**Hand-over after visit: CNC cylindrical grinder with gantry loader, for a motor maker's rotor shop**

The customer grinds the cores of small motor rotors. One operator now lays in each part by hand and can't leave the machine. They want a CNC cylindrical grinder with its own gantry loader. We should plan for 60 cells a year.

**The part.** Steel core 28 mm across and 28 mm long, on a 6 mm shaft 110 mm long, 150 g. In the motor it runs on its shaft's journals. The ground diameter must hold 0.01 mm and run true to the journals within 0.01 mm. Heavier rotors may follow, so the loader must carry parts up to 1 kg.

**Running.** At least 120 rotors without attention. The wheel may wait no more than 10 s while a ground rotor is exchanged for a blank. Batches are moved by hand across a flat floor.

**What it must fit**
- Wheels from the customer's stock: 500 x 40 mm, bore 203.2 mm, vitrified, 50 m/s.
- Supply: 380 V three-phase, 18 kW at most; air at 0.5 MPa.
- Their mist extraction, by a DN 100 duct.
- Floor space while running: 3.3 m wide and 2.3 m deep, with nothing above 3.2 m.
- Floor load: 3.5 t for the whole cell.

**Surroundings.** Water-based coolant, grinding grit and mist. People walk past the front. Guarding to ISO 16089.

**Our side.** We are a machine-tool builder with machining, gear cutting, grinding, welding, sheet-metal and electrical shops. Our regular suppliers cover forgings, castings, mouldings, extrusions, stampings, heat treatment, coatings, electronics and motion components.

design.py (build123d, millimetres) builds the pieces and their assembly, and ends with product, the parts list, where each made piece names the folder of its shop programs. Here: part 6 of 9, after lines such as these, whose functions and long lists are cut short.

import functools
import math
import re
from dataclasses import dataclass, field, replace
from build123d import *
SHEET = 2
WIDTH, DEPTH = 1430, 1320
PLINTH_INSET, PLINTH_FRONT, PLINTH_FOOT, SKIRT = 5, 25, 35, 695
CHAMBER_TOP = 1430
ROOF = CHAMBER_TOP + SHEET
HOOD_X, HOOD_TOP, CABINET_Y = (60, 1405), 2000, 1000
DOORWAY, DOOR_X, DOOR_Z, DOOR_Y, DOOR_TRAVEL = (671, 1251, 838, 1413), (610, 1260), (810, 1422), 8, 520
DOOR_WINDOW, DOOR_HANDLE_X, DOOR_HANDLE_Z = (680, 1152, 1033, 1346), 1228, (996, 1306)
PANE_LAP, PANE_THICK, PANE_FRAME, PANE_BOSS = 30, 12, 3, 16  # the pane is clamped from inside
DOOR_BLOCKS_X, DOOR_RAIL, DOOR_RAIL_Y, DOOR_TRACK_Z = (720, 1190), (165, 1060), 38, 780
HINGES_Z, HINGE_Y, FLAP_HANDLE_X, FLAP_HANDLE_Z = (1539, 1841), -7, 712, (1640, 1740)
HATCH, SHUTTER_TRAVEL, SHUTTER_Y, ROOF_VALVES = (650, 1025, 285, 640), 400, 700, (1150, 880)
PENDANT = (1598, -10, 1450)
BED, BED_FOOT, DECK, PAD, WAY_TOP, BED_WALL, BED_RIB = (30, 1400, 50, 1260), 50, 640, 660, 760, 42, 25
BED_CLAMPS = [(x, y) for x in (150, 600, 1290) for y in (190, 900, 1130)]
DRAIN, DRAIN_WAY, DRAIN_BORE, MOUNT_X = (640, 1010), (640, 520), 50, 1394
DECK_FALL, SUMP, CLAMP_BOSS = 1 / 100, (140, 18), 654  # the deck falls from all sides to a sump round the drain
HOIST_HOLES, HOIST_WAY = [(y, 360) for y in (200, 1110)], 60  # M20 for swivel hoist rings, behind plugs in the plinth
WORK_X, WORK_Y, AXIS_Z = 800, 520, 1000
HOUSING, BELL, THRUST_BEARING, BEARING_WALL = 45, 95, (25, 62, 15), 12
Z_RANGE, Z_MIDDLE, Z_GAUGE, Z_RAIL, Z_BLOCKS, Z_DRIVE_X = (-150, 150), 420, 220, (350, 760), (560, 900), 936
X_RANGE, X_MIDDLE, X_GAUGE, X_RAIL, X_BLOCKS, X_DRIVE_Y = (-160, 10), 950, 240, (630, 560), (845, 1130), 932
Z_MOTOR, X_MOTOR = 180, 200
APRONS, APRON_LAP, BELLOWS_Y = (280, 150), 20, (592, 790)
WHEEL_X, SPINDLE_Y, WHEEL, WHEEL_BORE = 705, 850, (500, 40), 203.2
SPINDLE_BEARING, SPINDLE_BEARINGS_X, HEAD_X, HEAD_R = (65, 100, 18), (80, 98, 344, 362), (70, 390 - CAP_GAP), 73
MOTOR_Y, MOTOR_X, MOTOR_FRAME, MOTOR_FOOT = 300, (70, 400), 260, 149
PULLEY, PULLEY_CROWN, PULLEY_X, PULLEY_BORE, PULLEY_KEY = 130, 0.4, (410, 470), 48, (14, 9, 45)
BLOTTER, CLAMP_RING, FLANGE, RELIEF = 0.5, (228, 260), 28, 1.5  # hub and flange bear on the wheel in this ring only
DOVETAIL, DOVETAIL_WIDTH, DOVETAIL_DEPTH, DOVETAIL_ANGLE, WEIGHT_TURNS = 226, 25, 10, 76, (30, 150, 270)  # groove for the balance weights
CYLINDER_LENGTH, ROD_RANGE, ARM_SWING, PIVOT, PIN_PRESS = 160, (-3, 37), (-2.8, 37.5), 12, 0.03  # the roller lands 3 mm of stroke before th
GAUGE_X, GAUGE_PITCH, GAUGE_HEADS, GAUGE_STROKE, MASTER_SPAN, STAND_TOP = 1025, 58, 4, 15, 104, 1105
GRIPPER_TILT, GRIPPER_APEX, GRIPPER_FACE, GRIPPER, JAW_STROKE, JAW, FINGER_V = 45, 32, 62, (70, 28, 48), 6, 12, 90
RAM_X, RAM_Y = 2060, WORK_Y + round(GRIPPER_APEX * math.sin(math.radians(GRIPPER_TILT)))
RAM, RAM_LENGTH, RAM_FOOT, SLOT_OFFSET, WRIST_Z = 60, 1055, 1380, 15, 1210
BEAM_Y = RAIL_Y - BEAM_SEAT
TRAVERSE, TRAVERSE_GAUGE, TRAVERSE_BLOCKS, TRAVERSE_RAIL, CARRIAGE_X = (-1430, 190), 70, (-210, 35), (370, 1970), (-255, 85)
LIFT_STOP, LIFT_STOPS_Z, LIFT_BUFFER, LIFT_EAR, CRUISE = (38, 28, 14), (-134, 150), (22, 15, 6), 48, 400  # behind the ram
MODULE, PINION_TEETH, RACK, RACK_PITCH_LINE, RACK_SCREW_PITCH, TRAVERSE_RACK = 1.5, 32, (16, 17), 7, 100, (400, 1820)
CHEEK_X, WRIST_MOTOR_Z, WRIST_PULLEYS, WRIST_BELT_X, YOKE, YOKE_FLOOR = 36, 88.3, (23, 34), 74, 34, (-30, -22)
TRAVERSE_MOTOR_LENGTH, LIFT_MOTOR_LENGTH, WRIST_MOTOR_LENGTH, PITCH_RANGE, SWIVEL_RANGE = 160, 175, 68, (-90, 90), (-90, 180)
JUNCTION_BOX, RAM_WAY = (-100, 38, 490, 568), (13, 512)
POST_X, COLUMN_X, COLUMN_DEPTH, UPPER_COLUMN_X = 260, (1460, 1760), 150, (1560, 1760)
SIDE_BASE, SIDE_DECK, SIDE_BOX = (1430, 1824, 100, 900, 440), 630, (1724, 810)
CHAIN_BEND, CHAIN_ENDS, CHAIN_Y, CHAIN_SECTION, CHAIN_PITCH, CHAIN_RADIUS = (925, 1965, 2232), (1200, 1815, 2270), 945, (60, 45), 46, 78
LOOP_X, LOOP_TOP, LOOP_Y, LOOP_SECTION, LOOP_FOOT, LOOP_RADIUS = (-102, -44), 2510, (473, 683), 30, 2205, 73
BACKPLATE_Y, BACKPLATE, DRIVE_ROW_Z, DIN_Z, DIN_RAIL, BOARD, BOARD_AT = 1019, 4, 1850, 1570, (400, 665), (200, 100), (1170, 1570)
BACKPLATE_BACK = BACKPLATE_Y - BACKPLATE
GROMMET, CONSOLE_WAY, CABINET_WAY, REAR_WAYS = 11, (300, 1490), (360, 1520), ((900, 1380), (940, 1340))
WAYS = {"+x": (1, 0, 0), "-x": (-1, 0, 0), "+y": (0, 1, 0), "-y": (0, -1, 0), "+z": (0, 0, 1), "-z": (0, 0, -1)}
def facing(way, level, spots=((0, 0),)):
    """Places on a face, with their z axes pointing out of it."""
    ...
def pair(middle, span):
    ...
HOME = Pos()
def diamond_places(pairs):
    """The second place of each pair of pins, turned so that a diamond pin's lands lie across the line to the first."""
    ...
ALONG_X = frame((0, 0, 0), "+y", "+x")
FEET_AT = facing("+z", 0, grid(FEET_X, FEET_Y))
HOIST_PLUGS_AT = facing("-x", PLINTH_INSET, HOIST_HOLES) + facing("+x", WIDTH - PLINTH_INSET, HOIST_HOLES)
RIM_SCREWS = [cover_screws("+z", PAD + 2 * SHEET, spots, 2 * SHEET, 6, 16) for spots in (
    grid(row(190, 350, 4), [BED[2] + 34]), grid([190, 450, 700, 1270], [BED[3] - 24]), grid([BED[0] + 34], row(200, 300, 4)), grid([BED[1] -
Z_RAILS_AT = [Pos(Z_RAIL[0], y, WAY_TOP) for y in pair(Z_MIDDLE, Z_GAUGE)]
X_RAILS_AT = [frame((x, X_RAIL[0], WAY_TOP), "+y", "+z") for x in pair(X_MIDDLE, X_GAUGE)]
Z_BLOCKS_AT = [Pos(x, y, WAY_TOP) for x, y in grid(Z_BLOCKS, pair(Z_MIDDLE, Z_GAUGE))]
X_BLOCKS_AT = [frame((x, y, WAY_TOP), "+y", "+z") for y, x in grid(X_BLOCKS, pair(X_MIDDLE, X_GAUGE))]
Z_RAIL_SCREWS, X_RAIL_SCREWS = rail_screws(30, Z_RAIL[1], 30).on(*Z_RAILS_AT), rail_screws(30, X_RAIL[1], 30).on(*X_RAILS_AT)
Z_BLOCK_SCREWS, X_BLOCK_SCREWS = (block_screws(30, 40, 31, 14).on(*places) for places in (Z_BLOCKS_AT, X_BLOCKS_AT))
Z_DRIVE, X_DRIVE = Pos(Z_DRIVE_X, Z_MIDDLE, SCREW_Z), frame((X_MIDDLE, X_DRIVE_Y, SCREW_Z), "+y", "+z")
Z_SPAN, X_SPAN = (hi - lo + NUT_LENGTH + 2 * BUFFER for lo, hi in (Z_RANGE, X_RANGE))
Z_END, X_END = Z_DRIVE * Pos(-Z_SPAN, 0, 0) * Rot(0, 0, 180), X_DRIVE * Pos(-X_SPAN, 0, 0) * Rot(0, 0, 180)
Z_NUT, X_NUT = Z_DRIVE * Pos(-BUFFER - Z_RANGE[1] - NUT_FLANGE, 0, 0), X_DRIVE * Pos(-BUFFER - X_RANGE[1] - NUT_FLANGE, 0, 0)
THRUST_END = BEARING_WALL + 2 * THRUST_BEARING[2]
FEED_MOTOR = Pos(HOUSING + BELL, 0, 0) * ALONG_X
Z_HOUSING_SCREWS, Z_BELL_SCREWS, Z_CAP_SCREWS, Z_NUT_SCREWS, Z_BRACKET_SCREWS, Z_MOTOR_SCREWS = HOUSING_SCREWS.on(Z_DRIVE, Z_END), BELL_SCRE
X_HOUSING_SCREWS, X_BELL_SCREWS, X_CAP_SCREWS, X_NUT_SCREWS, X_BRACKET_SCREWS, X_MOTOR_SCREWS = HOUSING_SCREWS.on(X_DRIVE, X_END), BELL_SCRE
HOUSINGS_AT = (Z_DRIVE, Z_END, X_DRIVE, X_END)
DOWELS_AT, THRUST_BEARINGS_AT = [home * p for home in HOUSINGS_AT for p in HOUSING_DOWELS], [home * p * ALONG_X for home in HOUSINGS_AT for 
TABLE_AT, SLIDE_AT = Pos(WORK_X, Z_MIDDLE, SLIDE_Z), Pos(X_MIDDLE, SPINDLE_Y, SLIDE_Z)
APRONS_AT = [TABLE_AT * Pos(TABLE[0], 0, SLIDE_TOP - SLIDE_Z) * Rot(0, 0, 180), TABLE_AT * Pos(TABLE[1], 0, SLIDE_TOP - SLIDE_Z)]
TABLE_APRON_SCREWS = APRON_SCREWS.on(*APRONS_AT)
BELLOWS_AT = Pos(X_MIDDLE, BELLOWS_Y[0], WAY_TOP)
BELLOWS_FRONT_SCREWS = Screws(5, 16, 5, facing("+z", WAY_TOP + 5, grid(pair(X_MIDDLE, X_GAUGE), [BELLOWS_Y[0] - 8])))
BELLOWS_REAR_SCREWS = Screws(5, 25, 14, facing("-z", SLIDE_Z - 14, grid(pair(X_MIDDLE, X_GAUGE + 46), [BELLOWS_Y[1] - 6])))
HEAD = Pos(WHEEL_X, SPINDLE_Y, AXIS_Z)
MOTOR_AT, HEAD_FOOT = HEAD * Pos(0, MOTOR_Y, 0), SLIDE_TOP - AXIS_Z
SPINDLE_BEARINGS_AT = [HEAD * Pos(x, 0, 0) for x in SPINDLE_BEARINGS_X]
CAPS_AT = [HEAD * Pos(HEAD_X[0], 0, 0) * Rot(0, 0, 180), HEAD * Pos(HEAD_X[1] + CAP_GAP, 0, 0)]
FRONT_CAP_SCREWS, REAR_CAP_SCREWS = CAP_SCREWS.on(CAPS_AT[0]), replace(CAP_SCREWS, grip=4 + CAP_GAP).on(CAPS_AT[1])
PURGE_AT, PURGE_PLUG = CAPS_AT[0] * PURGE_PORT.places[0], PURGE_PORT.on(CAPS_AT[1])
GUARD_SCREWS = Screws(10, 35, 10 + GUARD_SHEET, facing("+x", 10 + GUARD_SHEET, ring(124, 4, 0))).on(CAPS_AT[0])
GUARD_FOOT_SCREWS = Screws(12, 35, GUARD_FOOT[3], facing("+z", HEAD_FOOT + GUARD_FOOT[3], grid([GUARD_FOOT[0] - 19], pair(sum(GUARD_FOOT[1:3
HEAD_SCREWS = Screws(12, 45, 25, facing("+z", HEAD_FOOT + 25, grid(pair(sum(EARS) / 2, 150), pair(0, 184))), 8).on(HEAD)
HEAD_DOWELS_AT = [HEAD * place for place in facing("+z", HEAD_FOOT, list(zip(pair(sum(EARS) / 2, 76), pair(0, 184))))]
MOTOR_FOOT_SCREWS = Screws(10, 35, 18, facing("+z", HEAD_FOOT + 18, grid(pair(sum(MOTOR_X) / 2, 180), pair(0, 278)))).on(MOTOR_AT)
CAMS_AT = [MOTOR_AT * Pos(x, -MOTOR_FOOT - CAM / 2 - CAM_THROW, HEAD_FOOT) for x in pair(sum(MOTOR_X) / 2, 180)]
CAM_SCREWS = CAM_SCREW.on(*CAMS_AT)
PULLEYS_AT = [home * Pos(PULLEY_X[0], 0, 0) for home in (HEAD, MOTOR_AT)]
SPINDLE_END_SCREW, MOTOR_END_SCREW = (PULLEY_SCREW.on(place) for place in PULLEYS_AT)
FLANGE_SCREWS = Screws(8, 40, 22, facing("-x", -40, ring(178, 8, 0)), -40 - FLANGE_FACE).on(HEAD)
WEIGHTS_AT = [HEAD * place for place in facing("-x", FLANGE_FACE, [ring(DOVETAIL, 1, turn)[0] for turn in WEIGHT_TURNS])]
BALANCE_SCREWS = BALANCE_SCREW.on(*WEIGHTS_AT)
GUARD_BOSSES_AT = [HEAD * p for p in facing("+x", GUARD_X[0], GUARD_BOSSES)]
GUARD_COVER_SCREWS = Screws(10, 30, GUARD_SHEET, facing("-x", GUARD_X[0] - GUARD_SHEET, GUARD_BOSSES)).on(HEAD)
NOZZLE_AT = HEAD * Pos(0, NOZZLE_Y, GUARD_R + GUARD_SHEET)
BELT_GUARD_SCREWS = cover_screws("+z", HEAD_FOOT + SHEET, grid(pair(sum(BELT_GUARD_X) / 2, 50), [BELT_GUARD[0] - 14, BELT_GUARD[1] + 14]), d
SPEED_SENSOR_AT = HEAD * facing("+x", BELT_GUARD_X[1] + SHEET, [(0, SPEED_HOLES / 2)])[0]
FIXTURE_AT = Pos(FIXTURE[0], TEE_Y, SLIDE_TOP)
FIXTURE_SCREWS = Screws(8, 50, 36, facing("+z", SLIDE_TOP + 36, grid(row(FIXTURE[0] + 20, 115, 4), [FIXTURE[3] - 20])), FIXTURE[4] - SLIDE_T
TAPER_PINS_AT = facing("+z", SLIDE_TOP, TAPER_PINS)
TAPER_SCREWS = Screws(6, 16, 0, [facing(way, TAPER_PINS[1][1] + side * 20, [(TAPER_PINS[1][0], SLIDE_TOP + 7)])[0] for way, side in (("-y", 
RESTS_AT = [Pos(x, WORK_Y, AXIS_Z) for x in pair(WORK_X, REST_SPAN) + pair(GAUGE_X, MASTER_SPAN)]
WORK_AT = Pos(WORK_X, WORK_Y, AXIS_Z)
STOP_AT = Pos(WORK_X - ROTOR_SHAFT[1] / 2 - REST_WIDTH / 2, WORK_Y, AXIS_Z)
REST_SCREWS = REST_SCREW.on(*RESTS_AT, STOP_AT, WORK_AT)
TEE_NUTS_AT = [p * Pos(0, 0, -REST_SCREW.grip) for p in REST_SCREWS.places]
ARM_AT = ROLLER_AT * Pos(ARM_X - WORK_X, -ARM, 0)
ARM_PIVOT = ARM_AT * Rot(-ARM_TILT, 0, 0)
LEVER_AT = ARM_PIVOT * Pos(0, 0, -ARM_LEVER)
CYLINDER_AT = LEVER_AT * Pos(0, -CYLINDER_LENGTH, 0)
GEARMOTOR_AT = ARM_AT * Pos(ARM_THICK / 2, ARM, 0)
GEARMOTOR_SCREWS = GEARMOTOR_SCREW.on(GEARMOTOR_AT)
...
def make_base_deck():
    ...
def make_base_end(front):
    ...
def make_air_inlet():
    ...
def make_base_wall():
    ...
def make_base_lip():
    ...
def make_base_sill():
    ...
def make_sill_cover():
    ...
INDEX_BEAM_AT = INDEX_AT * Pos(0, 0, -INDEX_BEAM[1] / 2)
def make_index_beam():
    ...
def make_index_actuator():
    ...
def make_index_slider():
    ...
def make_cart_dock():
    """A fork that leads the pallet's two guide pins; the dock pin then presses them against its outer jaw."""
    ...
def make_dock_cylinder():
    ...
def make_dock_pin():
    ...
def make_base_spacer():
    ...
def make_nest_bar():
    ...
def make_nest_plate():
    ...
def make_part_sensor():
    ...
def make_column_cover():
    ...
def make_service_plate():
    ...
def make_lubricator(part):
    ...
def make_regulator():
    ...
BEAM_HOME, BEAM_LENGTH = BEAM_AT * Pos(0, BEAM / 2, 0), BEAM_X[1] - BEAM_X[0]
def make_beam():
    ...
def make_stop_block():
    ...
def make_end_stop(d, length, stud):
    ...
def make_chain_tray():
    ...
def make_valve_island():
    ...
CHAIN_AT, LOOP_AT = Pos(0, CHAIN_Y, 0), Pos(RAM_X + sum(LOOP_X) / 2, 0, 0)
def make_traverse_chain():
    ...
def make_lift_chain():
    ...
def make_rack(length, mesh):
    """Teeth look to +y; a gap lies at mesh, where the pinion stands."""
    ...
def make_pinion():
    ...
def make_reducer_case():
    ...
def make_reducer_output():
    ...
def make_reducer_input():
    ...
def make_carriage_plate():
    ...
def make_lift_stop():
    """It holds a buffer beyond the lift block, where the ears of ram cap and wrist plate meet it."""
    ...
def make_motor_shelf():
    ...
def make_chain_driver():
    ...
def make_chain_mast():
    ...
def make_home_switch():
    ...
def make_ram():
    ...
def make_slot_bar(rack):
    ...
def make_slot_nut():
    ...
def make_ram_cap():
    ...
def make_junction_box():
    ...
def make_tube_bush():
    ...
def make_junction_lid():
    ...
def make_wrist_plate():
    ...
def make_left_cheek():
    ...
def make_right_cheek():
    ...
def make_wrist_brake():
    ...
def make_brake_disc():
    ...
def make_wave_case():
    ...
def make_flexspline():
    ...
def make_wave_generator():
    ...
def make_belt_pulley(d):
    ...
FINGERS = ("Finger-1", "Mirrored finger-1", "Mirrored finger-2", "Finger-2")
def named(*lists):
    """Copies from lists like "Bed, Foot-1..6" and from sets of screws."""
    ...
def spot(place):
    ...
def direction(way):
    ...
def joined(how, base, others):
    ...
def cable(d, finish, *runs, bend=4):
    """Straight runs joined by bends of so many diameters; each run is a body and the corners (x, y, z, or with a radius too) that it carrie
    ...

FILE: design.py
def from_valve(k, *corners):
    """From a port of the valve island on the roof to its way through the roof, or past it."""
    return [(ROOF_VALVES[0] + 12 * k - 42, ROOF_VALVES[1] - 22, ROOF + 24), (*TUBE_WAYS[k], ROOF + 24, 18)] + [(*TUBE_WAYS[k], 1380)] * (0 < k < 7) + list(corners)


def oil_line(k):
    """From the lubricator past the column and in through the chamber's wall."""
    (y, z), outlet = OIL_WAYS[k], 850 + 14 * k
    return [(1545, 600, outlet), (1445, 600, outlet), (1445, y, outlet), (1445, y, z), (1350 + 10 * k, y, z), (1350 + 10 * k, y, 797 - 2 * k)]


def from_controller(k, on):
    """From the loader controller out through the cabinet's entry, and behind the beam to that x."""
    x, way, y = UNITS["loader controller"][0] + 40 + 12 * k, (ENTRY[0] - 13 + 7 * max(k - 1, 0), ENTRY[1] + 13 * (k > 0)), 870 - 10 * k
    return [(x, BACKPLATE_Y + 90, way[1]), (x, 1170 - 10 * k, way[1]), (way[0], 1170 - 10 * k, way[1]), (way[0], y, way[1]), (on, y, way[1])]


def through_chain(dy, dz=0):
    """From the cabinet's entry through the traverse chain to the carriage."""
    (left, floor, knee), (fixed, moving, top), y = CHAIN_BEND, CHAIN_ENDS, CHAIN_Y + dy
    x, z, half = ENTRY[0] + 0.7 * dy, ENTRY[1] + 1.6 * dz, CHAIN_SECTION[1] / 2 + dz
    radius = CHAIN_RADIUS + CHAIN_SECTION[1] - half
    return [(x, 1262, z), (x, y, z), (fixed + 190 - dz, y, z), (fixed + 190 - dz, y, floor + half), (left + half, y, floor + half, radius), (left + half, y, knee - half + 1, radius), (moving, y, top - half)]


def through_loop(dx, *before):
    """On from the corners before, in from the side and through the lift chain down into the junction box."""
    x, half = RAM_X + sum(LOOP_X) / 2 + dx, LOOP_SECTION / 2
    front, rear, entry, top = LOOP_Y[0] + half, LOOP_Y[1] - half, LOOP_FOOT - 34 + max(dx, 0), (LOOP_TOP - half, LOOP_RADIUS + half)
    return ("carriage", *before, (before[-1][0], rear, entry), (x, rear, entry), (x, rear, *top)), ("ram", (x, front, *top), (x, front, RAM_FOOT + JUNCTION_BOX[3] - 30))


def down_the_ram(dx, dy):
    """From the junction box down inside the ram, and out behind the wrist's motor."""
    x, y, z = RAM_X + dx, RAM_Y - RAM / 2 - 16 + dy, RAM_FOOT + RAM_WAY[1] - dy
    return "ram", (RAM_X + sum(LOOP_X) / 2 + 25, y, RAM_FOOT + JUNCTION_BOX[3] - 34), (x, y, z), (x, RAM_Y + dy, z), (x, RAM_Y + dy, RAM_FOOT - 34 - dy), (x, RAM_Y + 40 - dy, RAM_FOOT - 34 - dy), (x + dx, RAM_Y + 40 - dy, WRIST_Z + 45)


def gripper_tube(side, k, finish):
    """From a valve in the junction box, by a slack loop behind the swivel, through the bracket to a port of a gripper."""
    (x, z), (port_x, port_z), lane = BRACKET_WAYS[2 + k], ((60, -90), (50, -100))[k], 12 - 8 * k
    on_wrist = lambda *points: [(RAM_X + side * u, RAM_Y + v, WRIST_Z + w) for u, v, w in points]
    return cable(4, finish, down_the_ram(2.1 * side, 2.1 - 4.2 * k), ("yoke", *on_wrist((lane, 46, -28), (lane + 8, 80 + 8 * k, z + 4))),
                 ("swivel", *on_wrist((x, 50, z), (x, -28, z), (port_x, -28, port_z), (port_x, -GRIPPER[1] / 2, port_z))), bend=3)


def steps(*lists):
    return [step for some in lists for step in some]


def first(names):
    return [{"put": named(names)}]


def put(way, travel, *lists):
    """A step for each list of copies."""
    return [{"put": named(names), "from": direction(way), "travel": travel} for names in lists]


def along(names, *path):
    return [{"put": named(names), "path": [list(move) for move in path]}]


def wound(names):
    return [{"put": named(names), "in_place": "wound"}]


def screw(*sets):
    """Drives each screw along its own axis."""
    ways = {}
    for k, s in enumerate(sets):
        for name, place in zip(s.names, s.places):
            ways.setdefault((k, s.length + s.sunk + 5, *direction(place.z_axis.direction)), []).append(name)
    return [{"put": names, "from": way, "travel": travel} for (_, travel, *way), names in ways.items()]


def group(name, *lists):
    return [{"group": name, "steps": steps(*lists)}]


def nuts_in(panel):
    return {f"Clinch nut M{d}-{k + 1}": place for d, nuts in CLINCH_NUTS.items() for k, (home, place) in enumerate(nuts) if home == panel}


def clinched(panel):
    """A panel comes first, and its nuts are pressed in."""
    ways = {}
    for name, place in nuts_in(panel).items():
        ways.setdefault(tuple(direction(place.z_axis.direction)), []).append(name)
    return first(panel) + [{"put": names, "from": list(way), "travel": 4} for way, names in ways.items()]


def put_clinched(way, travel, panel):
    return group(panel.lower(), clinched(panel)) + put(way, travel, "@" + panel.lower())


def feed_drive(name, k, axis, nut_screws, bell_screws, cap_screws, motor_screws):
    """A ball screw with its bracket, both housings and its motor, built on the bench."""
    ends = []
    for end, out, back in ((2 * k + 1, "+" + axis, "-" + axis), (2 * k + 2, "-" + axis, "+" + axis)):
        bearings = [f"Thrust bearing-{n}, Thrust bearing inner-{n}" for n in (2 * end - 1, 2 * end)]
        ends += steps(put(out, 130, f"Buffer-{end}", f"Bearing housing-{end}", *bearings, f"Screw lock nut-{end}"))
    return group(f"{name} drive", first(f"{name} ball screw, {name} ball nut"), put("-" + axis, 350, f"Nut bracket-{k + 1}"), screw(nut_screws), ends,
                 put("-" + axis, 40, f"End cap-{k + 1}"), screw(cap_screws), put("+" + axis, 110, f"Motor bell-{k + 1}"), screw(bell_screws),
                 put("+" + axis, 90, f"Coupling-{k + 1}", f"{name} motor, {name} motor rotor"), screw(motor_screws))


def pinned_finger(k, out):
    """Both pins are pressed into the finger on the bench; then it goes onto its jaw."""
    return group(f"finger {k + 1}", first(FINGERS[k]), put(-out, 10, f"Small pin-{k + 4}, Small diamond pin-{k + 3}")) + put(out, 30, f"@finger {k + 1}")


def gripper(k):
    out, jaws = GRIPPERS_AT[k].z_axis.direction, f"{2 * k + 1}..{2 * k + 2}"
    return steps(put(out, 40, f"Small pin-{k + 2}, Small diamond pin-{k + 1}", f"Gripper-{k + 1}, Jaw-{jaws}"), screw(GRIPPER_SCREWS[k]),
                 *[pinned_finger(n, out) for n in (2 * k, 2 * k + 1)], screw(*FINGER_SCREWS[2 * k:2 * k + 2]))


def balance_weights():
    """Each goes in at the nearest pocket, and slides round the groove."""
    return [{**put("-x", 30, f"Balance weight-{k + 1}")[0], "turn": {"at": spot(HEAD), "axis": WAYS["+x"], "angle": 90 - (turn + 90) % 180}} for k, turn in enumerate(WEIGHT_TURNS)]


def cart_parts(k):
    """The numbers of a cart's legs, and the names of its side tubes."""
    return range(4 * k + 1, 4 * k + 5), named("Side tube-1..7, Latch tube")[4 * k:4 * k + 4]


def cart_welds(k):
    legs, sides = cart_parts(k)
    welds = joined("weld", f"Cart handle-{k + 1}", f"Cart leg-{legs[0]}..{legs[1]}")
    for n, leg in enumerate(legs):
        cross = legs[n // 2 * 2]
        welds += joined("weld", f"Cart leg-{leg}", ", ".join([f"Castor pad-{leg}", f"Leg cap-{leg}", f"Cross tube-{cross}..{cross + 1}", *sides[n % 2 * 2:n % 2 * 2 + 2]]))
    return welds


def cart_steps(k, *more):
    (a, b, c, d), sides = cart_parts(k)
    castors = ", ".join(f"Castor {part}-{a}..{d}" for part in ("plate", "fork", "wheel", "tyre"))
    return group(f"cart {k + 1}", first(f"Cart leg-{a}"), put("+x", 50, f"Cross tube-{a}..{b}", f"Cart leg-{b}"), put("+y", 50, ", ".join(sides), f"Cart leg-{c}..{d}", f"Cross tube-{c}..{d}"),
                 put("-z", 20, f"Castor pad-{a}..{d}"), put("+z", 20, f"Leg cap-{a}..{d}"), put("-y", 40, f"Cart handle-{k + 1}"), put("-z", 30, castors), screw(CASTOR_SCREWS[k]),
                 group(f"pallet {k + 1}", first(f"Pallet-{k + 1}"), put("-z", 30, f"Guide pin-{2 * k + 1}..{2 * k + 2}")), put("+z", 40, f"Pallet stud-{a}..{d}", f"@pallet {k + 1}"), screw(PALLET_SCREWS[k]), *more)


if __name__ == "__main__":
    assembly = Compound(children=[
        HOME * make_bed(),  # Bed-1
        *[place * make_foot() for place in FEET_AT],  # Levelling foot
        *[place * make_plug(9) for place in facing("+z", CLAMP_BOSS, BED_CLAMPS)],  # Bed plug
        Pos(*DRAIN, DECK) * make_drain_spigot(),  # Drain spigot-1
        HOME * make_plinth_front(),  # Plinth front-1
        HOME * make_plinth_rear(),  # Plinth rear-1
        HOME * make_plinth_side("left"),  # Plinth left-1
        HOME * make_plinth_side("right"),  # Plinth right-1
        *[place * make_plug(HOIST_WAY) for place in HOIST_PLUGS_AT],  # Hoist plug
        *RIM_SCREWS[0].copies(),  # Button screw M6x16
        *RIM_SCREWS[1].copies(),  # Button screw M6x16
        *RIM_SCREWS[2].copies(),  # Button screw M6x16
        *RIM_SCREWS[3].copies(),  # Button screw M6x16
        *[place * make_rail(30, Z_RAIL[1]) for place in Z_RAILS_AT],  # Z rail
        *[place * make_guide_block(30) for place in Z_BLOCKS_AT],  # Z block
        Z_DRIVE * make_ball_screw(Z_SPAN),  # Z ball screw-1
        Z_NUT * make_ball_nut(),  # Z ball nut-1
        Z_DRIVE * FEED_MOTOR * make_servo_case(130, Z_MOTOR),  # Z motor-1
        Z_DRIVE * FEED_MOTOR * make_servo_rotor(130, Z_MOTOR),  # Z motor rotor-1
        *Z_RAIL_SCREWS.copies(),  # Cap screw M8x30
        *Z_HOUSING_SCREWS.copies(),  # Cap screw M10x70
        *Z_BELL_SCREWS.copies(),  # Cap screw M6x30
        *Z_CAP_SCREWS.copies(),  # Cap screw M6x30
        *Z_MOTOR_SCREWS.copies(),  # Cap screw M8x25
        *Z_BLOCK_SCREWS.copies(),  # Cap screw M8x40
        *Z_NUT_SCREWS.copies(),  # Cap screw M8x25
        *Z_BRACKET_SCREWS.copies(),  # Cap screw M10x45
        *[place * make_rail(30, X_RAIL[1]) for place in X_RAILS_AT],  # X rail
        *[place * make_guide_block(30) for place in X_BLOCKS_AT],  # X block
        X_DRIVE * make_ball_screw(X_SPAN),  # X ball screw-1
        X_NUT * make_ball_nut(),  # X ball nut-1
        X_DRIVE * FEED_MOTOR * make_servo_case(130, X_MOTOR),  # X motor-1
        X_DRIVE * FEED_MOTOR * make_servo_rotor(130, X_MOTOR),  # X motor rotor-1
        *X_RAIL_SCREWS.copies(),  # Cap screw M8x30
        *X_HOUSING_SCREWS.copies(),  # Cap screw M10x70
        *X_BELL_SCREWS.copies(),  # Cap screw M6x30
        *X_CAP_SCREWS.copies(),  # Cap screw M6x30
        *X_MOTOR_SCREWS.copies(),  # Cap screw M8x25
        *X_BLOCK_SCREWS.copies(),  # Cap screw M8x40
        *X_NUT_SCREWS.copies(),  # Cap screw M8x25
        *X_BRACKET_SCREWS.copies(),  # Cap screw M10x45
        *[place * make_bearing_housing() for place in HOUSINGS_AT],  # Bearing housing
        *[place * Pos(0, 0, -12) * make_dowel(8, 24) for place in DOWELS_AT[::2]],  # Housing dowel
        *[place * Pos(0, 0, -12) * make_diamond_pin(8, 24) for place in diamond_places(DOWELS_AT)],  # Housing diamond pin
        *[place * make_bearing_ring(*THRUST_BEARING, 38, True) for place in THRUST_BEARINGS_AT],  # Thrust bearing
        *[place * make_bearing_ring(*THRUST_BEARING, 38, False) for place in THRUST_BEARINGS_AT],  # Thrust bearing inner
        *[place * Pos(THRUST_END, 0, 0) * make_lock_nut(25, 1.5, 38, 16) for place in HOUSINGS_AT],  # Screw lock nut
        *[place * make_buffer() for place in HOUSINGS_AT],  # Buffer
        *[place * make_coupling() for place in (Z_DRIVE, X_DRIVE)],  # Coupling
        *[place * make_motor_bell() for place in (Z_DRIVE, X_DRIVE)],  # Motor bell
        *[place * make_end_cap() for place in (Z_END, X_END)],  # End cap
        *[place * make_nut_bracket() for place in (Z_NUT, X_NUT)],  # Nut bracket
        TABLE_AT * make_table(),  # Table-1
        *[place * Pos(0, 0, -12) * make_dowel(8, 24) for place in TAPER_PINS_AT],  # Housing dowel
        APRONS_AT[0] * make_apron(APRONS[0]),  # Left apron-1
        APRONS_AT[1] * make_apron(APRONS[1]),  # Right apron-1
        SLIDE_AT * make_wheel_slide(),  # Wheel slide-1
        *[place * Pos(0, 0, -12) * make_dowel(8, 24) for place in HEAD_DOWELS_AT[::2]],  # Housing dowel
        *[place * Pos(0, 0, -12) * make_diamond_pin(8, 24) for place in diamond_places(HEAD_DOWELS_AT)],  # Housing diamond pin
        BELLOWS_AT * make_bellows(),  # Bellows-1
        *TABLE_APRON_SCREWS.copies(),  # Button screw M5x12
        *BELLOWS_FRONT_SCREWS.copies(),  # Cap screw M5x16
        *BELLOWS_REAR_SCREWS.copies(),  # Cap screw M5x25
        HEAD * make_spindle_housing(),  # Spindle housing-1
        HEAD * make_spindle(),  # Spindle-1
        *[place * ALONG_X * make_bearing_ring(*SPINDLE_BEARING, 79, True) for place in SPINDLE_BEARINGS_AT],  # Spindle bearing
        *[place * ALONG_X * make_bearing_ring(*SPINDLE_BEARING, 79, False) for place in SPINDLE_BEARINGS_AT],  # Spindle bearing inner
        SPINDLE_BEARINGS_AT[1] * Pos(SPINDLE_BEARING[2], 0, 0) * make_bearing_spacer(*SPACER),  # Bearing spacer-1
        SPINDLE_BEARINGS_AT[1] * Pos(SPINDLE_BEARING[2], 0, 0) * make_bearing_spacer(*OUTER_SPACER),  # Outer spacer-1
        SPINDLE_BEARINGS_AT[3] * Pos(SPINDLE_BEARING[2], 0, 0) * make_lock_nut(60, 2, 78, 22, 4),  # Spindle lock nut-1
        *[place * make_spindle_cap() for place in CAPS_AT],  # Spindle cap
        HEAD * make_v_ring(),  # V-ring-1
        HEAD * make_wheel_hub(),  # Wheel hub-1
        HEAD * Pos(-36, 0, 0) * Rot(0, 0, 180) * make_lock_nut(30, 1.5, 58, 18, 0, True),  # Nose nut-1
        HEAD * make_wheel(),  # Grinding wheel-1
        *[HEAD * Pos(x, 0, 0) * make_blotter() for x in pair(0, WHEEL[1] + BLOTTER)],  # Blotter
        HEAD * make_wheel_flange(),  # Wheel flange-1
        *[place * make_balance_weight() for place in WEIGHTS_AT],  # Balance weight
        MOTOR_AT * make_spindle_motor(),  # Spindle motor-1
        MOTOR_AT * make_spindle_rotor(),  # Spindle motor rotor-1
        *[place * make_tension_cam() for place in CAMS_AT],  # Tension cam
        *[place * make_key() for place in PULLEYS_AT],  # Pulley key
        *[place * make_pulley() for place in PULLEYS_AT],  # Pulley
        *[place * make_end_washer() for place in PULLEYS_AT],  # End washer
        PULLEYS_AT[0] * Pos(PULLEY_WIDTH / 2, 0, 0) * make_belt(PULLEY, PULLEY, MOTOR_Y, 50, 3),  # Spindle belt-1
        HEAD * make_guard_back(),  # Guard back-1
        HEAD * make_guard_band(),  # Guard band-1
        HEAD * make_guard_foot(),  # Guard foot-1
        *[place * make_guard_boss() for place in GUARD_BOSSES_AT],  # Guard boss
        HEAD * make_guard_cover(),  # Guard cover-1
        NOZZLE_AT * make_nozzle(),  # Coolant nozzle-1
        HEAD * make_belt_guard(),  # Belt guard-1
        HEAD * make_belt_guard_side(False),  # Belt guard side-1
        HEAD * make_belt_guard_side(True),  # Belt guard back-1

        SPEED_SENSOR_AT * make_speed_sensor(),  # Speed sensor-1
        SPEED_SENSOR_AT * Pos(0, 0, -SHEET) * make_thin_nut(18, 1, 24, 4),  # Sensor nut-1
        *FRONT_CAP_SCREWS.copies(),  # Cap screw M6x16
        *REAR_CAP_SCREWS.copies(),  # Cap screw M6x16
        *PURGE_PLUG.copies(),  # Set screw M5x6
        *GUARD_SCREWS.copies(),  # Cap screw M10x35
        *GUARD_FOOT_SCREWS.copies(),  # Cap screw M12x35
        *HEAD_SCREWS.copies(),  # Cap screw M12x45
        *MOTOR_FOOT_SCREWS.copies(),  # Cap screw M10x35
        *CAM_SCREWS.copies(),  # Cap screw M10x60
        *GUARD_COVER_SCREWS.copies(),  # Cap screw M10x30
        *BELT_GUARD_SCREWS.copies(),  # Button screw M5x12
        *SPINDLE_END_SCREW.copies(),  # Cap screw M10x30
        *FLANGE_SCREWS.copies(),  # Cap screw M8x40
        *BALANCE_SCREWS.copies(),  # Set screw M8x10
        *MOTOR_END_SCREW.copies(),  # Cap screw M10x30
        FIXTURE_AT * make_fixture_base(),  # Fixture base-1
        *[place * make_tee_nut() for place in TEE_NUTS_AT],  # T-nut
        *[place * make_v_rest() for place in RESTS_AT],  # V rest
        *[place * make_v_pad() for place in RESTS_AT],  # V pad
        STOP_AT * make_work_stop(),  # Work stop-1
        *[place * make_rotor() for place in (*ROTORS_AT, WORK_AT)],  # Rotor
        Pos(GAUGE_X, WORK_Y, AXIS_Z) * make_master_shaft(),  # Master shaft-1
        ARM_PIVOT * make_arm_foot(),  # Arm foot-1
        *[place * make_arm_cheek() for place in CHEEKS_AT],  # Arm cheek
        *[place * make_pivot_bush() for place in LEFT_BUSHES_AT + RIGHT_BUSHES_AT],  # Pivot bush
        ARM_AT * make_drive_arm(),  # Drive arm-1
        *[place * Pos(-30, 0, 0) * ALONG_X * make_dowel(PIVOT, 60) for place in (ARM_PIVOT, CYLINDER_AT)],  # Pivot pin
        LEVER_AT * Pos(-12, 0, 0) * ALONG_X * make_dowel(8, 24),  # Clevis pin-1
        CYLINDER_AT * make_cylinder_barrel(),  # Arm cylinder-1
        CYLINDER_AT * make_cylinder_rod(),  # Arm cylinder rod-1
        GEARMOTOR_AT * make_gearmotor(),  # Gearmotor-1
        GEARMOTOR_AT * make_gearmotor_shaft(),  # Gearmotor shaft-1
        GEARMOTOR_AT * make_drive_roller(),  # Drive roller-1
        GEARMOTOR_AT * make_roller_washer(),  # Roller washer-1
        DRESSER_AT * make_dresser_riser(),  # Dresser riser-1
        DRESSER_AT * make_dresser_motor(),  # Dresser motor-1
        DRESSER_AT * make_dresser_shaft(),  # Dresser shaft-1
        DRESSER_AT * make_diamond_roller(),  # Diamond roller-1
        DRESSER_AT * Pos(8, 0, 0) * make_lock_nut(30, 1.5, 58, 18),  # Dresser nut-1
        STAND_AT * make_gauge_stand(),  # Gauge stand-1
        WORK_AT * make_gauge_probe(),  # Gauge probe-1
        WORK_AT * make_probe_plunger(),  # Probe plunger-1
        GAUGE_BAR_AT * make_gauge_bar(),  # Gauge bar-1
        *[place * make_gauge_head() for place in GAUGE_HEADS_AT],  # Gauge head
        *FIXTURE_SCREWS.copies(),  # Cap screw M8x50
        *TAPER_SCREWS.copies(),  # Set screw M6x16
        *REST_SCREWS.copies(),  # Cap screw M6x35
        *ARM_FOOT_SCREWS.copies(),  # Cap screw M8x25
        *LEFT_CHEEK_SCREWS.copies(),  # Cap screw M6x20
        *RIGHT_CHEEK_SCREWS.copies(),  # Cap screw M6x20
        *DRESSER_SCREWS.copies(),  # Cap screw M8x110
        *STAND_SCREWS.copies(),  # Cap screw M6x30
        *GAUGE_BAR_SCREWS.copies(),  # Cap screw M5x25
        *GAUGE_HEAD_SCREWS.copies(),  # Cap screw M5x25
        *GEARMOTOR_SCREWS.copies(),  # Cap screw M5x16
        *ROLLER_SCREW.copies(),  # Button screw M5x12
        HOME * make_chamber_front(),  # Chamber front-1
        HOME * make_chamber_rear(),  # Chamber rear-1
        *[place * make_service_hatch() for place in SERVICE_HATCHES_AT],  # Service hatch
        MIST_AT * make_mist_spigot(),  # Mist spigot-1
        *[place * make_corner_seal() for place in CORNER_SEALS_AT],  # Corner seal
        HOME * make_chamber_side("left"),  # Chamber left-1
        HOME * make_chamber_side("right"),  # Chamber right-1
        HOME * make_chamber_roof(),  # Chamber roof-1
        HOME * make_door_track(),  # Door track-1
        DOOR_RAIL_AT * make_rail(20, DOOR_RAIL[1]),  # Door rail-1
        *[place * make_guide_block(20) for place in DOOR_BLOCKS_AT],  # Door block
        *[place * make_bumper() for place in DOOR_STOPS_AT],  # Door stop
        HOME * make_sliding_door(),  # Sliding door-1
        HOME * make_door_stile(),  # Door stile-1
        HOME * make_door_pane(),  # Door pane-1
        *[place * make_pane_boss() for place in facing("+y", DOOR_Y + SHEET + PANE_THICK, PANE_BOSSES)],  # Pane boss
        HOME * make_pane_frame(),  # Pane frame-1
        *[Pos(DOOR_HANDLE_X, DOOR_Y - SHEET, z) * make_handle_post() for z in DOOR_HANDLE_Z],  # Handle post
        Pos(DOOR_HANDLE_X, DOOR_Y - SHEET - HANDLE_STANDOFF, DOOR_HANDLE_Z[0]) * make_handle_bar(),  # Handle bar-1
        HOME * make_door_trim(),  # Door trim-1
        LOCK_AT * make_door_lock(),  # Door lock-1
        TONGUE_AT * make_lock_tongue(),  # Lock tongue-1
        HOME * make_door_guide(),  # Door guide-1
        DUCT_AT * make_side_duct(),  # Side duct-1
        LAMP_AT * make_work_lamp(),  # Work lamp-1
        SHUTTER_AT * make_shutter_cylinder(),  # Shutter cylinder-1
        SHUTTER_AT * make_shutter_slider(),  # Shutter slider-1
        SHUTTER_AT * make_shutter(),  # Shutter-1
        *CORNER_SCREWS[0].copies(),  # Button screw M4x8
        *CORNER_SCREWS[1].copies(),  # Button screw M4x8
        *CORNER_SCREWS[2].copies(),  # Button screw M4x8
        *CORNER_SCREWS[3].copies(),  # Button screw M4x8
        *ROOF_SCREWS.copies(),  # Button screw M4x8
        *DOOR_RAIL_SCREWS.copies(),  # Cap screw M5x16
        *DOOR_STOP_SCREWS[0].copies(),  # Cap screw M5x25
        *DOOR_STOP_SCREWS[1].copies(),  # Cap screw M5x25
        *TRIM_SCREWS.copies(),  # Button screw M4x8
        *LOCK_SCREWS.copies(),  # Cap screw M4x35
        *DUCT_SCREWS.copies(),  # Cap screw M4x16
        *LAMP_SCREWS.copies(),  # Button screw M4x8
        *SHUTTER_CYLINDER_SCREWS.copies(),  # Cap screw M4x16
        *DOOR_GUIDE_SCREWS.copies(),  # Button screw M4x12
        *SERVICE_HATCH_SCREWS.copies(),  # Button screw M4x8
        *MIST_SCREWS.copies(),  # Button screw M4x8
        *PANE_FRAME_SCREWS.copies(),  # Button screw M6x12
        *DOOR_BLOCK_SCREWS.copies(),  # Button screw M5x8
        *DOOR_HANDLE_SCREWS.copies(),  # Button screw M6x16
        *TONGUE_SCREWS.copies(),  # Button screw M4x6
        *SHUTTER_SCREWS.copies(),  # Button screw M4x8
        HOME * make_hood_front(),  # Hood front-1
        HOME * make_hood_side(),  # Hood side-1
        HOME * make_hood_roof(),  # Hood roof-1
        HOME * make_upper_door(),  # Upper door-1
        HOME * make_upper_pane(),  # Upper pane-1
        Pos(FLAP_HANDLE_X, 0, sum(FLAP_HANDLE_Z) / 2) * make_loop_handle(),  # Loop handle-1
        *[place * make_hinge_leaf(True) for place in HINGES_AT],  # Hinge
        *[place * make_hinge_leaf(False) for place in HINGES_AT],  # Hinge leaf
        CATCH_AT * make_door_catch(),  # Door catch-1
        *[place * make_clinch_nut(3) for _, place in CLINCH_NUTS[3]],  # Clinch nut M3
        *[place * make_clinch_nut(4) for _, place in CLINCH_NUTS[4]],  # Clinch nut M4
        *[place * make_clinch_stud() for place in CATCH_STUDS_AT],  # Clinch stud
        *[place * make_nut(4) for place in CATCH_NUTS_AT + LOOP_FIXED_SCREWS.nuts()],  # Nut M4
        CAGE_ENDS_AT[0] * make_cage_end(True),  # Cage front-1
        CAGE_ENDS_AT[1] * make_cage_end(False),  # Cage rear-1
        CAGE_SIDE_AT * make_cage_side(),  # Cage side-1
        HOME * make_cage_stay(),  # Cage stay-1
        *HOOD_FOOT_SCREWS.copies(),  # Button screw M4x10
        *HOOD_SIDE_SCREWS.copies(),  # Button screw M4x8
        *HOOD_CORNER_SCREWS.copies(),  # Button screw M4x8
        *HOOD_ROOF_SCREWS.copies(),  # Button screw M4x8
        *JAMB_LEAF_SCREWS.copies(),  # Button screw M4x10
        *CAGE_SCREWS.copies(),  # Button screw M4x8
        *STAY_SCREWS.copies(),  # Cap screw M6x16
        *STAY_CAGE_SCREWS.copies(),  # Button screw M4x8
        *FLAP_LEAF_SCREWS.copies(),  # Button screw M4x10
        *PANE_SCREWS.copies(),  # Button screw M4x10
        *FLAP_HANDLE_SCREWS.copies(),  # Button screw M4x8
        HOME * make_console_plate(),  # Console plate-1
        HOME * make_console_box(),  # Console box-1
        HOME * make_console_lid(),  # Console lid-1
        HOME * make_console_trim(),  # Console trim-1
        HOME * make_cnc_unit(),  # CNC-1
        HOME * make_cnc_screen(),  # CNC screen-1
        HOME * make_cnc_keys(),  # CNC keys-1
        HOME * make_operator_panel(),  # Operator panel-1
        HOME * make_keyboard(),  # Keyboard-1
        BUTTON_AT["mode"] * make_button("knob", 56, 26),  # Mode switch-1
        *[place * make_button("knob", 40, 22) for place in (BUTTON_AT["feed"], BUTTON_AT["speed"])],  # Override switch
        BUTTON_AT["lamp"] * make_button("round", 24, 9),  # Ready lamp-1
        BUTTON_AT["reset"] * make_button("square", 38, 8),  # Reset button-1
        BUTTON_AT["power"] * make_button("square", 42, 10),  # Power button-1
        BUTTON_AT["start"] * make_button("round", 29, 12),  # Start button-1
        BUTTON_AT["hold"] * make_button("round", 29, 12),  # Hold button-1
        BUTTON_AT["stop"] * make_button("mushroom", 40, 34),  # Emergency stop-1
        BUTTON_AT["stop"] * make_stop_collar(),  # Stop collar-1
        VENT_AT * make_button("round", 62, 9),  # Vent plug-1
        ISOLATOR_AT * make_button("knob", 64, 34),  # Isolator-1
        INLET_AT * make_cable_gland(),  # Supply gland-1
        INLET_AT * Pos(0, 0, -SHEET) * make_thin_nut(32, 1.5, 41, 7),  # Gland nut-1
        *[place * make_ring_nut() for place in RING_NUTS_AT],  # Ring nut
        BEACON_AT * make_beacon_foot(),  # Beacon foot-1
        BEACON_AT * make_beacon_lamp(),  # Beacon lamp-1
        HOME * make_pendant_hook(),  # Pendant hook-1
        Pos(*PENDANT) * make_pendant(),  # Pendant-1
        Pos(*PENDANT) * make_pendant_screen(),  # Pendant screen-1
        Pos(*PENDANT) * make_pendant_keys(),  # Pendant keys-1
        Pos(*PENDANT) * Pos(-42, PENDANT_FACE, -24) * make_pendant_stop(),  # Pendant stop-1
        *CONSOLE_SCREWS.copies(),  # Button screw M4x10
        *CONSOLE_LID_SCREWS[0].copies(),  # Button screw M4x8
        *CONSOLE_LID_SCREWS[1].copies(),  # Button screw M4x8
        *CNC_SCREWS.copies(),  # Button screw M3x10
        *PANEL_SCREWS.copies(),  # Button screw M3x8
        *KEYBOARD_SCREWS.copies(),  # Button screw M3x8
        *BEACON_SCREWS.copies(),  # Button screw M4x10
        *HOOK_SCREWS.copies(),  # Button screw M4x10
        HOME * make_cabinet_shell(),  # Cabinet shell-1
        HOME * make_cabinet_end("left"),  # Cabinet left end-1
        HOME * make_cabinet_end("right"),  # Cabinet right end-1
        *[place * make_pillar() for place in facing("+y", BACKPLATE_BACK, PILLARS)],  # Backplate pillar
        HOME * make_backplate(),  # Backplate-1
        UNIT_AT["spindle inverter"] * make_drive_unit(*UNITS["spindle inverter"][1:]),  # Spindle inverter-1
        UNIT_AT["dresser inverter"] * make_drive_unit(*UNITS["dresser inverter"][1:]),  # Dresser inverter-1
        UNIT_AT["Z drive"] * make_drive_unit(*UNITS["Z drive"][1:]),  # Z servo drive-1
        UNIT_AT["X drive"] * make_drive_unit(*UNITS["X drive"][1:]),  # X servo drive-1
        UNIT_AT["traverse drive"] * make_drive_unit(*UNITS["traverse drive"][1:]),  # Traverse servo drive-1
        UNIT_AT["lift drive"] * make_drive_unit(*UNITS["lift drive"][1:]),  # Lift servo drive-1
        UNIT_AT["wrist drive"] * make_drive_unit(*UNITS["wrist drive"][1:]),  # Wrist servo drive-1
        UNIT_AT["work drive"] * make_drive_unit(*UNITS["work drive"][1:]),  # Gearmotor driver-1
        UNIT_AT["loader controller"] * make_drive_unit(*UNITS["loader controller"][1:]),  # Loader controller-1
        RESISTOR_AT * make_resistor(),  # Braking resistor-1
        DIN_RAILS_AT[0] * make_din_rail(0),  # DIN rail-1
        DIN_RAILS_AT[1] * make_din_rail(1),  # Branch rail-1
        MODULE_AT["breaker"] * make_din_module(*MODULES["breaker"][1:]),  # Breaker-1
        MODULE_AT["branch breakers"] * make_din_module(*MODULES["branch breakers"][1:]),  # Branch breakers-1
        MODULE_AT["contactor"] * make_din_module(*MODULES["contactor"][1:]),  # Contactor-1
        MODULE_AT["safety relay"] * make_din_module(*MODULES["safety relay"][1:]),  # Safety relay-1
        MODULE_AT["speed monitor"] * make_din_module(*MODULES["speed monitor"][1:]),  # Speed monitor-1
        MODULE_AT["spindle breaker"] * make_din_module(*MODULES["spindle breaker"][1:]),  # Spindle breaker-1
        MODULE_AT["feed breaker"] * make_din_module(*MODULES["feed breaker"][1:]),  # Feed breaker-1
        MODULE_AT["supply"] * make_din_module(*MODULES["supply"][1:]),  # Power supply-1
        MODULE_AT["valve terminals"] * make_din_module(*MODULES["valve terminals"][1:]),  # Signal terminals-1
        MODULE_AT["motor terminals"] * make_din_module(*MODULES["motor terminals"][1:]),  # Power terminals-1
        HOME * make_wire_duct(),  # Wire duct-1
        *[place * make_earth_lug() for place in EARTHS_AT],  # Earth lug
        *[place * make_standoff() for place in STANDOFFS_AT],  # Board standoff
        BOARD_PLACE * make_interface_board(),  # Interface board-1
        *[place * make_cabinet_cover() for place in CABINET_COVERS_AT],  # Cabinet cover
        *[place * make_fan() for place in INLETS_AT],  # Cabinet fan
        *[place * make_air_filter() for place in INLETS_AT + OUTLETS_AT],  # Air filter
        STRIP_AT * make_cover_strip(),  # Cover strip-1
        HOME * make_back_hatch(),  # Back hatch-1
        *[place * make_grommet(GROMMET, SHEET) for place in facing("+z", CHAMBER_TOP, [*TUBE_WAYS[1:-1], VALVE_LEAD_WAY, PURGE_WAY]) + facing("-x", WIDTH - SHEET, OIL_WAYS)],  # Tube grommet
        *[place * make_grommet(24, SHEET) for place in facing("-y", DEPTH, REAR_WAYS)],  # Hose grommet
        *[place * make_grommet(DRAIN_BORE + 10, SHEET) for place in facing("-y", DEPTH - PLINTH_INSET, [DRAIN_WAY])],  # Drain grommet
        floor_seal(0),  # Dresser cable seal-1
        floor_seal(1),  # Work drive cable seal-1
        floor_seal(2),  # Feed cable seal-1
        floor_seal(3),  # Spindle cable seal-1
        facing("-y", CABINET_Y + SHEET, [CABINET_WAY])[0] * make_cable_seal(SHEET, *HOOD_CABLES.values()),  # Console cable seal-1
        *[place * make_grommet(50, 3 * SHEET) for place in facing("-y", SHEET, [CONSOLE_WAY])],  # Console grommet
        *[UPPER_COLUMN_AT * place * make_grommet(24, COLUMN_WALL) for place in facing("-y", COLUMN_DEPTH / 2, [(0, UPPER_TOP - 80)])],  # Column grommet
        HOME * make_cable_entry(),  # Cable entry-1
        *UNIT_SCREWS.copies(),  # Cap screw M4x8
        *RESISTOR_SCREWS.copies(),  # Cap screw M4x8
        *BRANCH_SCREWS.copies(),  # Button screw M4x6
        *DIN_SCREWS.copies(),  # Button screw M4x6
        *WIRE_DUCT_SCREWS.copies(),  # Button screw M4x6
        *BACKPLATE_SCREWS.copies(),  # Cap screw M6x12
        *BOARD_SCREWS.copies(),  # Cap screw M3x8
        *CABINET_SCREWS.copies(),  # Button screw M4x8
        *CABINET_COVER_SCREWS.copies(),  # Button screw M4x8
        *STRIP_SCREWS.copies(),  # Button screw M4x10
        *CABINET_FAN_SCREWS[0].copies(),  # Button screw M4x12
        *CABINET_FAN_SCREWS[1].copies(),  # Button screw M4x12
        *OUTLET_SCREWS[0].copies(),  # Button screw M4x12
        *OUTLET_SCREWS[1].copies(),  # Button screw M4x12
        *ENTRY_SCREWS.copies(),  # Cap screw M4x16
        *BACK_HATCH_SCREWS.copies(),  # Button screw M4x8
        *EARTH_SCREWS[0].copies(),  # Button screw M4x6
        *EARTH_SCREWS[1].copies(),  # Button screw M4x6
        *EARTH_SCREWS[2].copies(),  # Button screw M4x8
        POST_AT * make_post(),  # Post-1
        POST_AT * make_post_foot(),  # Post foot-1

        POST_AT * make_post_cap(),  # Post cap-1
        BASE_AT * make_base_back(),  # Base back-1
        BASE_AT * make_base_deck(),  # Base deck-1
        BASE_AT * make_base_end(True),  # Base front-1
        BASE_REAR_AT * make_base_end(False),  # Base rear-1
        AIR_INLET_AT * make_air_inlet(),  # Air inlet-1
        BASE_AT * make_base_wall(),  # Base wall-1
        BASE_AT * make_base_lip(),  # Base lip-1
        SILL_AT * make_base_sill(),  # Base sill-1
        HOME * make_sill_cover(),  # Sill cover-1
        INDEX_BEAM_AT * make_index_beam(),  # Index beam-1
        INDEX_AT * make_index_actuator(),  # Index actuator-1
        INDEX_AT * make_index_slider(),  # Index slider-1
        INDEX_AT * make_cart_dock(),  # Cart dock-1
        DOCK_PIN_AT * make_dock_cylinder(),  # Dock cylinder-1
        DOCK_PIN_AT * make_dock_pin(),  # Dock pin-1
        *[Pos(SIDE_BASE[0], *spot) * make_base_spacer() for spot in MOUNTS],  # Base spacer
        COLUMN_AT * make_column(),  # Column-1
        COLUMN_AT * make_column_foot(),  # Column foot-1
        COLUMN_AT * make_column_head(),  # Column head-1
        UPPER_COLUMN_AT * make_upper_column(),  # Upper column-1
        UPPER_COLUMN_AT * make_upper_foot(),  # Upper column foot-1
        UPPER_COLUMN_AT * make_upper_cap(),  # Upper column cap-1
        HOME * make_nest_bar(),  # Nest bar-1
        HOME * make_nest_plate(),  # Nest plate-1
        SENSOR_AT * make_part_sensor(),  # Part sensor-1
        HOME * make_column_cover(),  # Column cover-1
        facing("-y", BEAM_Y - SHEET, [AIR_SWITCH])[0] * make_button("knob", 36, 24),  # Air switch-1
        SERVICE_AT * make_service_plate(),  # Service plate-1
        SERVICE_AT * make_lubricator("pump"),  # Lubricator-1
        SERVICE_AT * make_lubricator("tank"),  # Lubricator tank-1
        SERVICE_AT * make_lubricator("timer"),  # Lubricator timer-1
        REGULATOR_AT * make_regulator(),  # Air regulator-1
        PRESSURE_SWITCH_AT * make_pressure_switch(),  # Pressure switch-1
        BEAM_HOME * make_beam(),  # Beam-1
        *[place * make_rail(20, TRAVERSE_RAIL[1]) for place in TRAVERSE_RAILS_AT],  # Traverse rail
        TRAVERSE_RACK_AT * make_rack(TRAVERSE_RACK[1], TRAVERSE_GEAR.position.X - TRAVERSE_RACK[0]),  # Traverse rack-1
        *[place * make_stop_block() for place in STOP_BLOCKS_AT],  # Stop block
        *[place * END_STOP_SEAT * make_end_stop(30, END_STOP, 8) for place in STOP_BLOCKS_AT],  # End stop
        HOME * make_chain_tray(),  # Chain tray-1
        *[place * make_valve_island() for place in (VALVES_AT, ROOF_VALVES_AT)],  # Valve island
        CHAIN_AT * make_traverse_chain(),  # Traverse chain-1
        *POST_SCREWS.copies(),  # Cap screw M12x35
        *COLUMN_SCREWS.copies(),  # Cap screw M12x35
        *UPPER_COLUMN_SCREWS.copies(),  # Cap screw M12x35
        *BEAM_POST_SCREWS.copies(),  # Cap screw M12x25
        *BEAM_COLUMN_SCREWS.copies(),  # Cap screw M12x25
        *MOUNT_SCREWS.copies(),  # Cap screw M16x70
        *NEST_SCREWS.copies(),  # Cap screw M6x20
        *SENSOR_SCREWS.copies(),  # Cap screw M5x45
        *SERVICE_SCREWS.copies(),  # Button screw M5x16
        *LUBRICATOR_SCREWS.copies(),  # Cap screw M5x12
        *REGULATOR_SCREWS.copies(),  # Cap screw M4x10
        *PRESSURE_SWITCH_SCREWS.copies(),  # Cap screw M4x10
        *SILL_COVER_SCREWS.copies(),  # Button screw M4x8
        *INDEX_SCREWS.copies(),  # Cap screw M5x20
        *DOCK_SCREWS.copies(),  # Cap screw M6x20
        *DOCK_CYLINDER_SCREWS.copies(),  # Cap screw M4x50
        *COLUMN_COVER_SCREWS.copies(),  # Button screw M4x8
        *TRAVERSE_RAIL_SCREWS.copies(),  # Cap screw M5x16
        *TRAVERSE_RACK_SCREWS.copies(),  # Cap screw M4x20
        *STOP_BLOCK_SCREWS[0].copies(),  # Cap screw M8x30
        *STOP_BLOCK_SCREWS[1].copies(),  # Cap screw M8x30
        *TRAY_SCREWS.copies(),  # Button screw M5x12
        *VALVE_SCREWS.copies(),  # Cap screw M5x16
        *ROOF_VALVE_SCREWS.copies(),  # Cap screw M5x20
        *CHAIN_FIXED_SCREWS.copies(),  # Cap screw M4x10
        CARRIAGE * make_carriage_plate(),  # Carriage plate-1
        *[place * make_guide_block(20) for place in TRAVERSE_BLOCKS_AT],  # Traverse block
        *[place * make_guide_block(20) for place in LIFT_BLOCKS_AT],  # Lift block
        TRAVERSE_GEAR * make_motor_shelf(),  # Motor shelf-1
        TRAVERSE_GEAR * make_reducer_case(),  # Traverse reducer-1
        TRAVERSE_GEAR * make_reducer_output(),  # Traverse reducer output-1
        TRAVERSE_GEAR * make_reducer_input(),  # Traverse reducer input-1
        TRAVERSE_GEAR * make_pinion(),  # Traverse pinion-1
        TRAVERSE_MOTOR * make_servo_case(80, TRAVERSE_MOTOR_LENGTH),  # Traverse motor-1
        TRAVERSE_MOTOR * make_servo_rotor(80, TRAVERSE_MOTOR_LENGTH),  # Traverse motor rotor-1
        LIFT_GEAR * make_reducer_case(),  # Lift reducer-1
        LIFT_GEAR * make_reducer_output(),  # Lift reducer output-1
        LIFT_GEAR * make_reducer_input(),  # Lift reducer input-1
        LIFT_GEAR * make_pinion(),  # Lift pinion-1
        LIFT_MOTOR * make_servo_case(80, LIFT_MOTOR_LENGTH),  # Lift motor-1
        LIFT_MOTOR * make_servo_rotor(80, LIFT_MOTOR_LENGTH),  # Lift motor rotor-1
        DRIVER_AT * make_chain_driver(),  # Chain driver-1
        CARRIAGE * make_chain_mast(),  # Chain mast-1
        SWITCH_AT * make_home_switch(),  # Home switch-1
        *[place * make_lift_stop() for place in LIFT_STOPS_AT],  # Lift stop
        *[place * make_end_stop(*LIFT_BUFFER) for place in LIFT_STOPS_AT],  # Lift buffer
        LOOP_AT * make_lift_chain(),  # Lift chain-1
        *TRAVERSE_BLOCK_SCREWS.copies(),  # Cap screw M5x16
        *LIFT_BLOCK_SCREWS.copies(),  # Cap screw M5x16
        *TRAVERSE_REDUCER_SCREWS.copies(),  # Cap screw M6x20
        *LIFT_REDUCER_SCREWS.copies(),  # Cap screw M6x20
        *TRAVERSE_MOTOR_SCREWS.copies(),  # Cap screw M5x20
        *LIFT_MOTOR_SCREWS.copies(),  # Cap screw M5x20
        *SHELF_SCREWS.copies(),  # Cap screw M6x20
        *DRIVER_SCREWS.copies(),  # Cap screw M5x12
        *CHAIN_MOVING_SCREWS.copies(),  # Cap screw M4x8
        *MAST_SCREWS.copies(),  # Cap screw M5x12
        *SWITCH_SCREWS.copies(),  # Cap screw M6x20
        *LIFT_STOP_SCREWS.copies(),  # Cap screw M8x40
        *LOOP_FIXED_SCREWS.copies(),  # Cap screw M4x16
        *EARTH_SCREWS[3].copies(),  # Button screw M4x8
        RAM_AT * make_ram(),  # Ram-1
        LIFT_RAIL_AT * make_rail(20, RAM_LENGTH),  # Lift rail-1
        LIFT_RACK_AT * make_rack(LIFT_RACK, LIFT_RACK_AT.position.Z - LIFT_GEAR.position.Z),  # Lift rack-1
        LIFT_RAIL_AT * make_slot_bar(False),  # Rail slot bar-1
        LIFT_RACK_AT * make_slot_bar(True),  # Rack slot bar-1
        *[place * Pos(0, 0, -3 - SLOT_LIP) * make_slot_nut() for place in BOX_SCREWS.places],  # Slot nut
        RAM_AT * make_ram_cap(),  # Ram cap-1
        RAM_AT * make_junction_box(),  # Junction box-1
        *[place * make_tube_bush() for place in TUBE_BUSHES_AT],  # Tube bush
        RAM_AT * make_junction_lid(),  # Junction lid-1
        *LIFT_RAIL_SCREWS.copies(),  # Cap screw M5x16
        *LIFT_RACK_SCREWS.copies(),  # Cap screw M4x18
        *RAM_CAP_SCREWS.copies(),  # Button screw M8x25
        *RAM_FOOT_SCREWS.copies(),  # Cap screw M8x30
        *BOX_SCREWS.copies(),  # Cap screw M5x10
        *BOX_LID_SCREWS.copies(),  # Cap screw M4x16
        *LOOP_MOVING_SCREWS.copies(),  # Cap screw M4x16
        WRIST * make_wrist_plate(),  # Wrist plate-1
        WRIST * make_left_cheek(),  # Left cheek-1
        WRIST * make_right_cheek(),  # Right cheek-1
        WRIST_MOTOR * make_servo_case(60, WRIST_MOTOR_LENGTH),  # Wrist motor-1
        WRIST_MOTOR * make_servo_rotor(60, WRIST_MOTOR_LENGTH),  # Wrist motor rotor-1
        BRAKE_AT * make_wrist_brake(),  # Wrist brake-1
        BRAKE_AT * make_brake_disc(),  # Brake disc-1
        WRIST * make_wave_case(),  # Wave gear case-1
        WRIST * make_flexspline(),  # Flexspline-1
        WRIST * make_wave_generator(),  # Wave generator-1
        WRIST * Pos(WRIST_BELT_X, 0, WRIST_MOTOR_Z) * make_belt_pulley(WRIST_PULLEYS[0]),  # Motor pulley-1
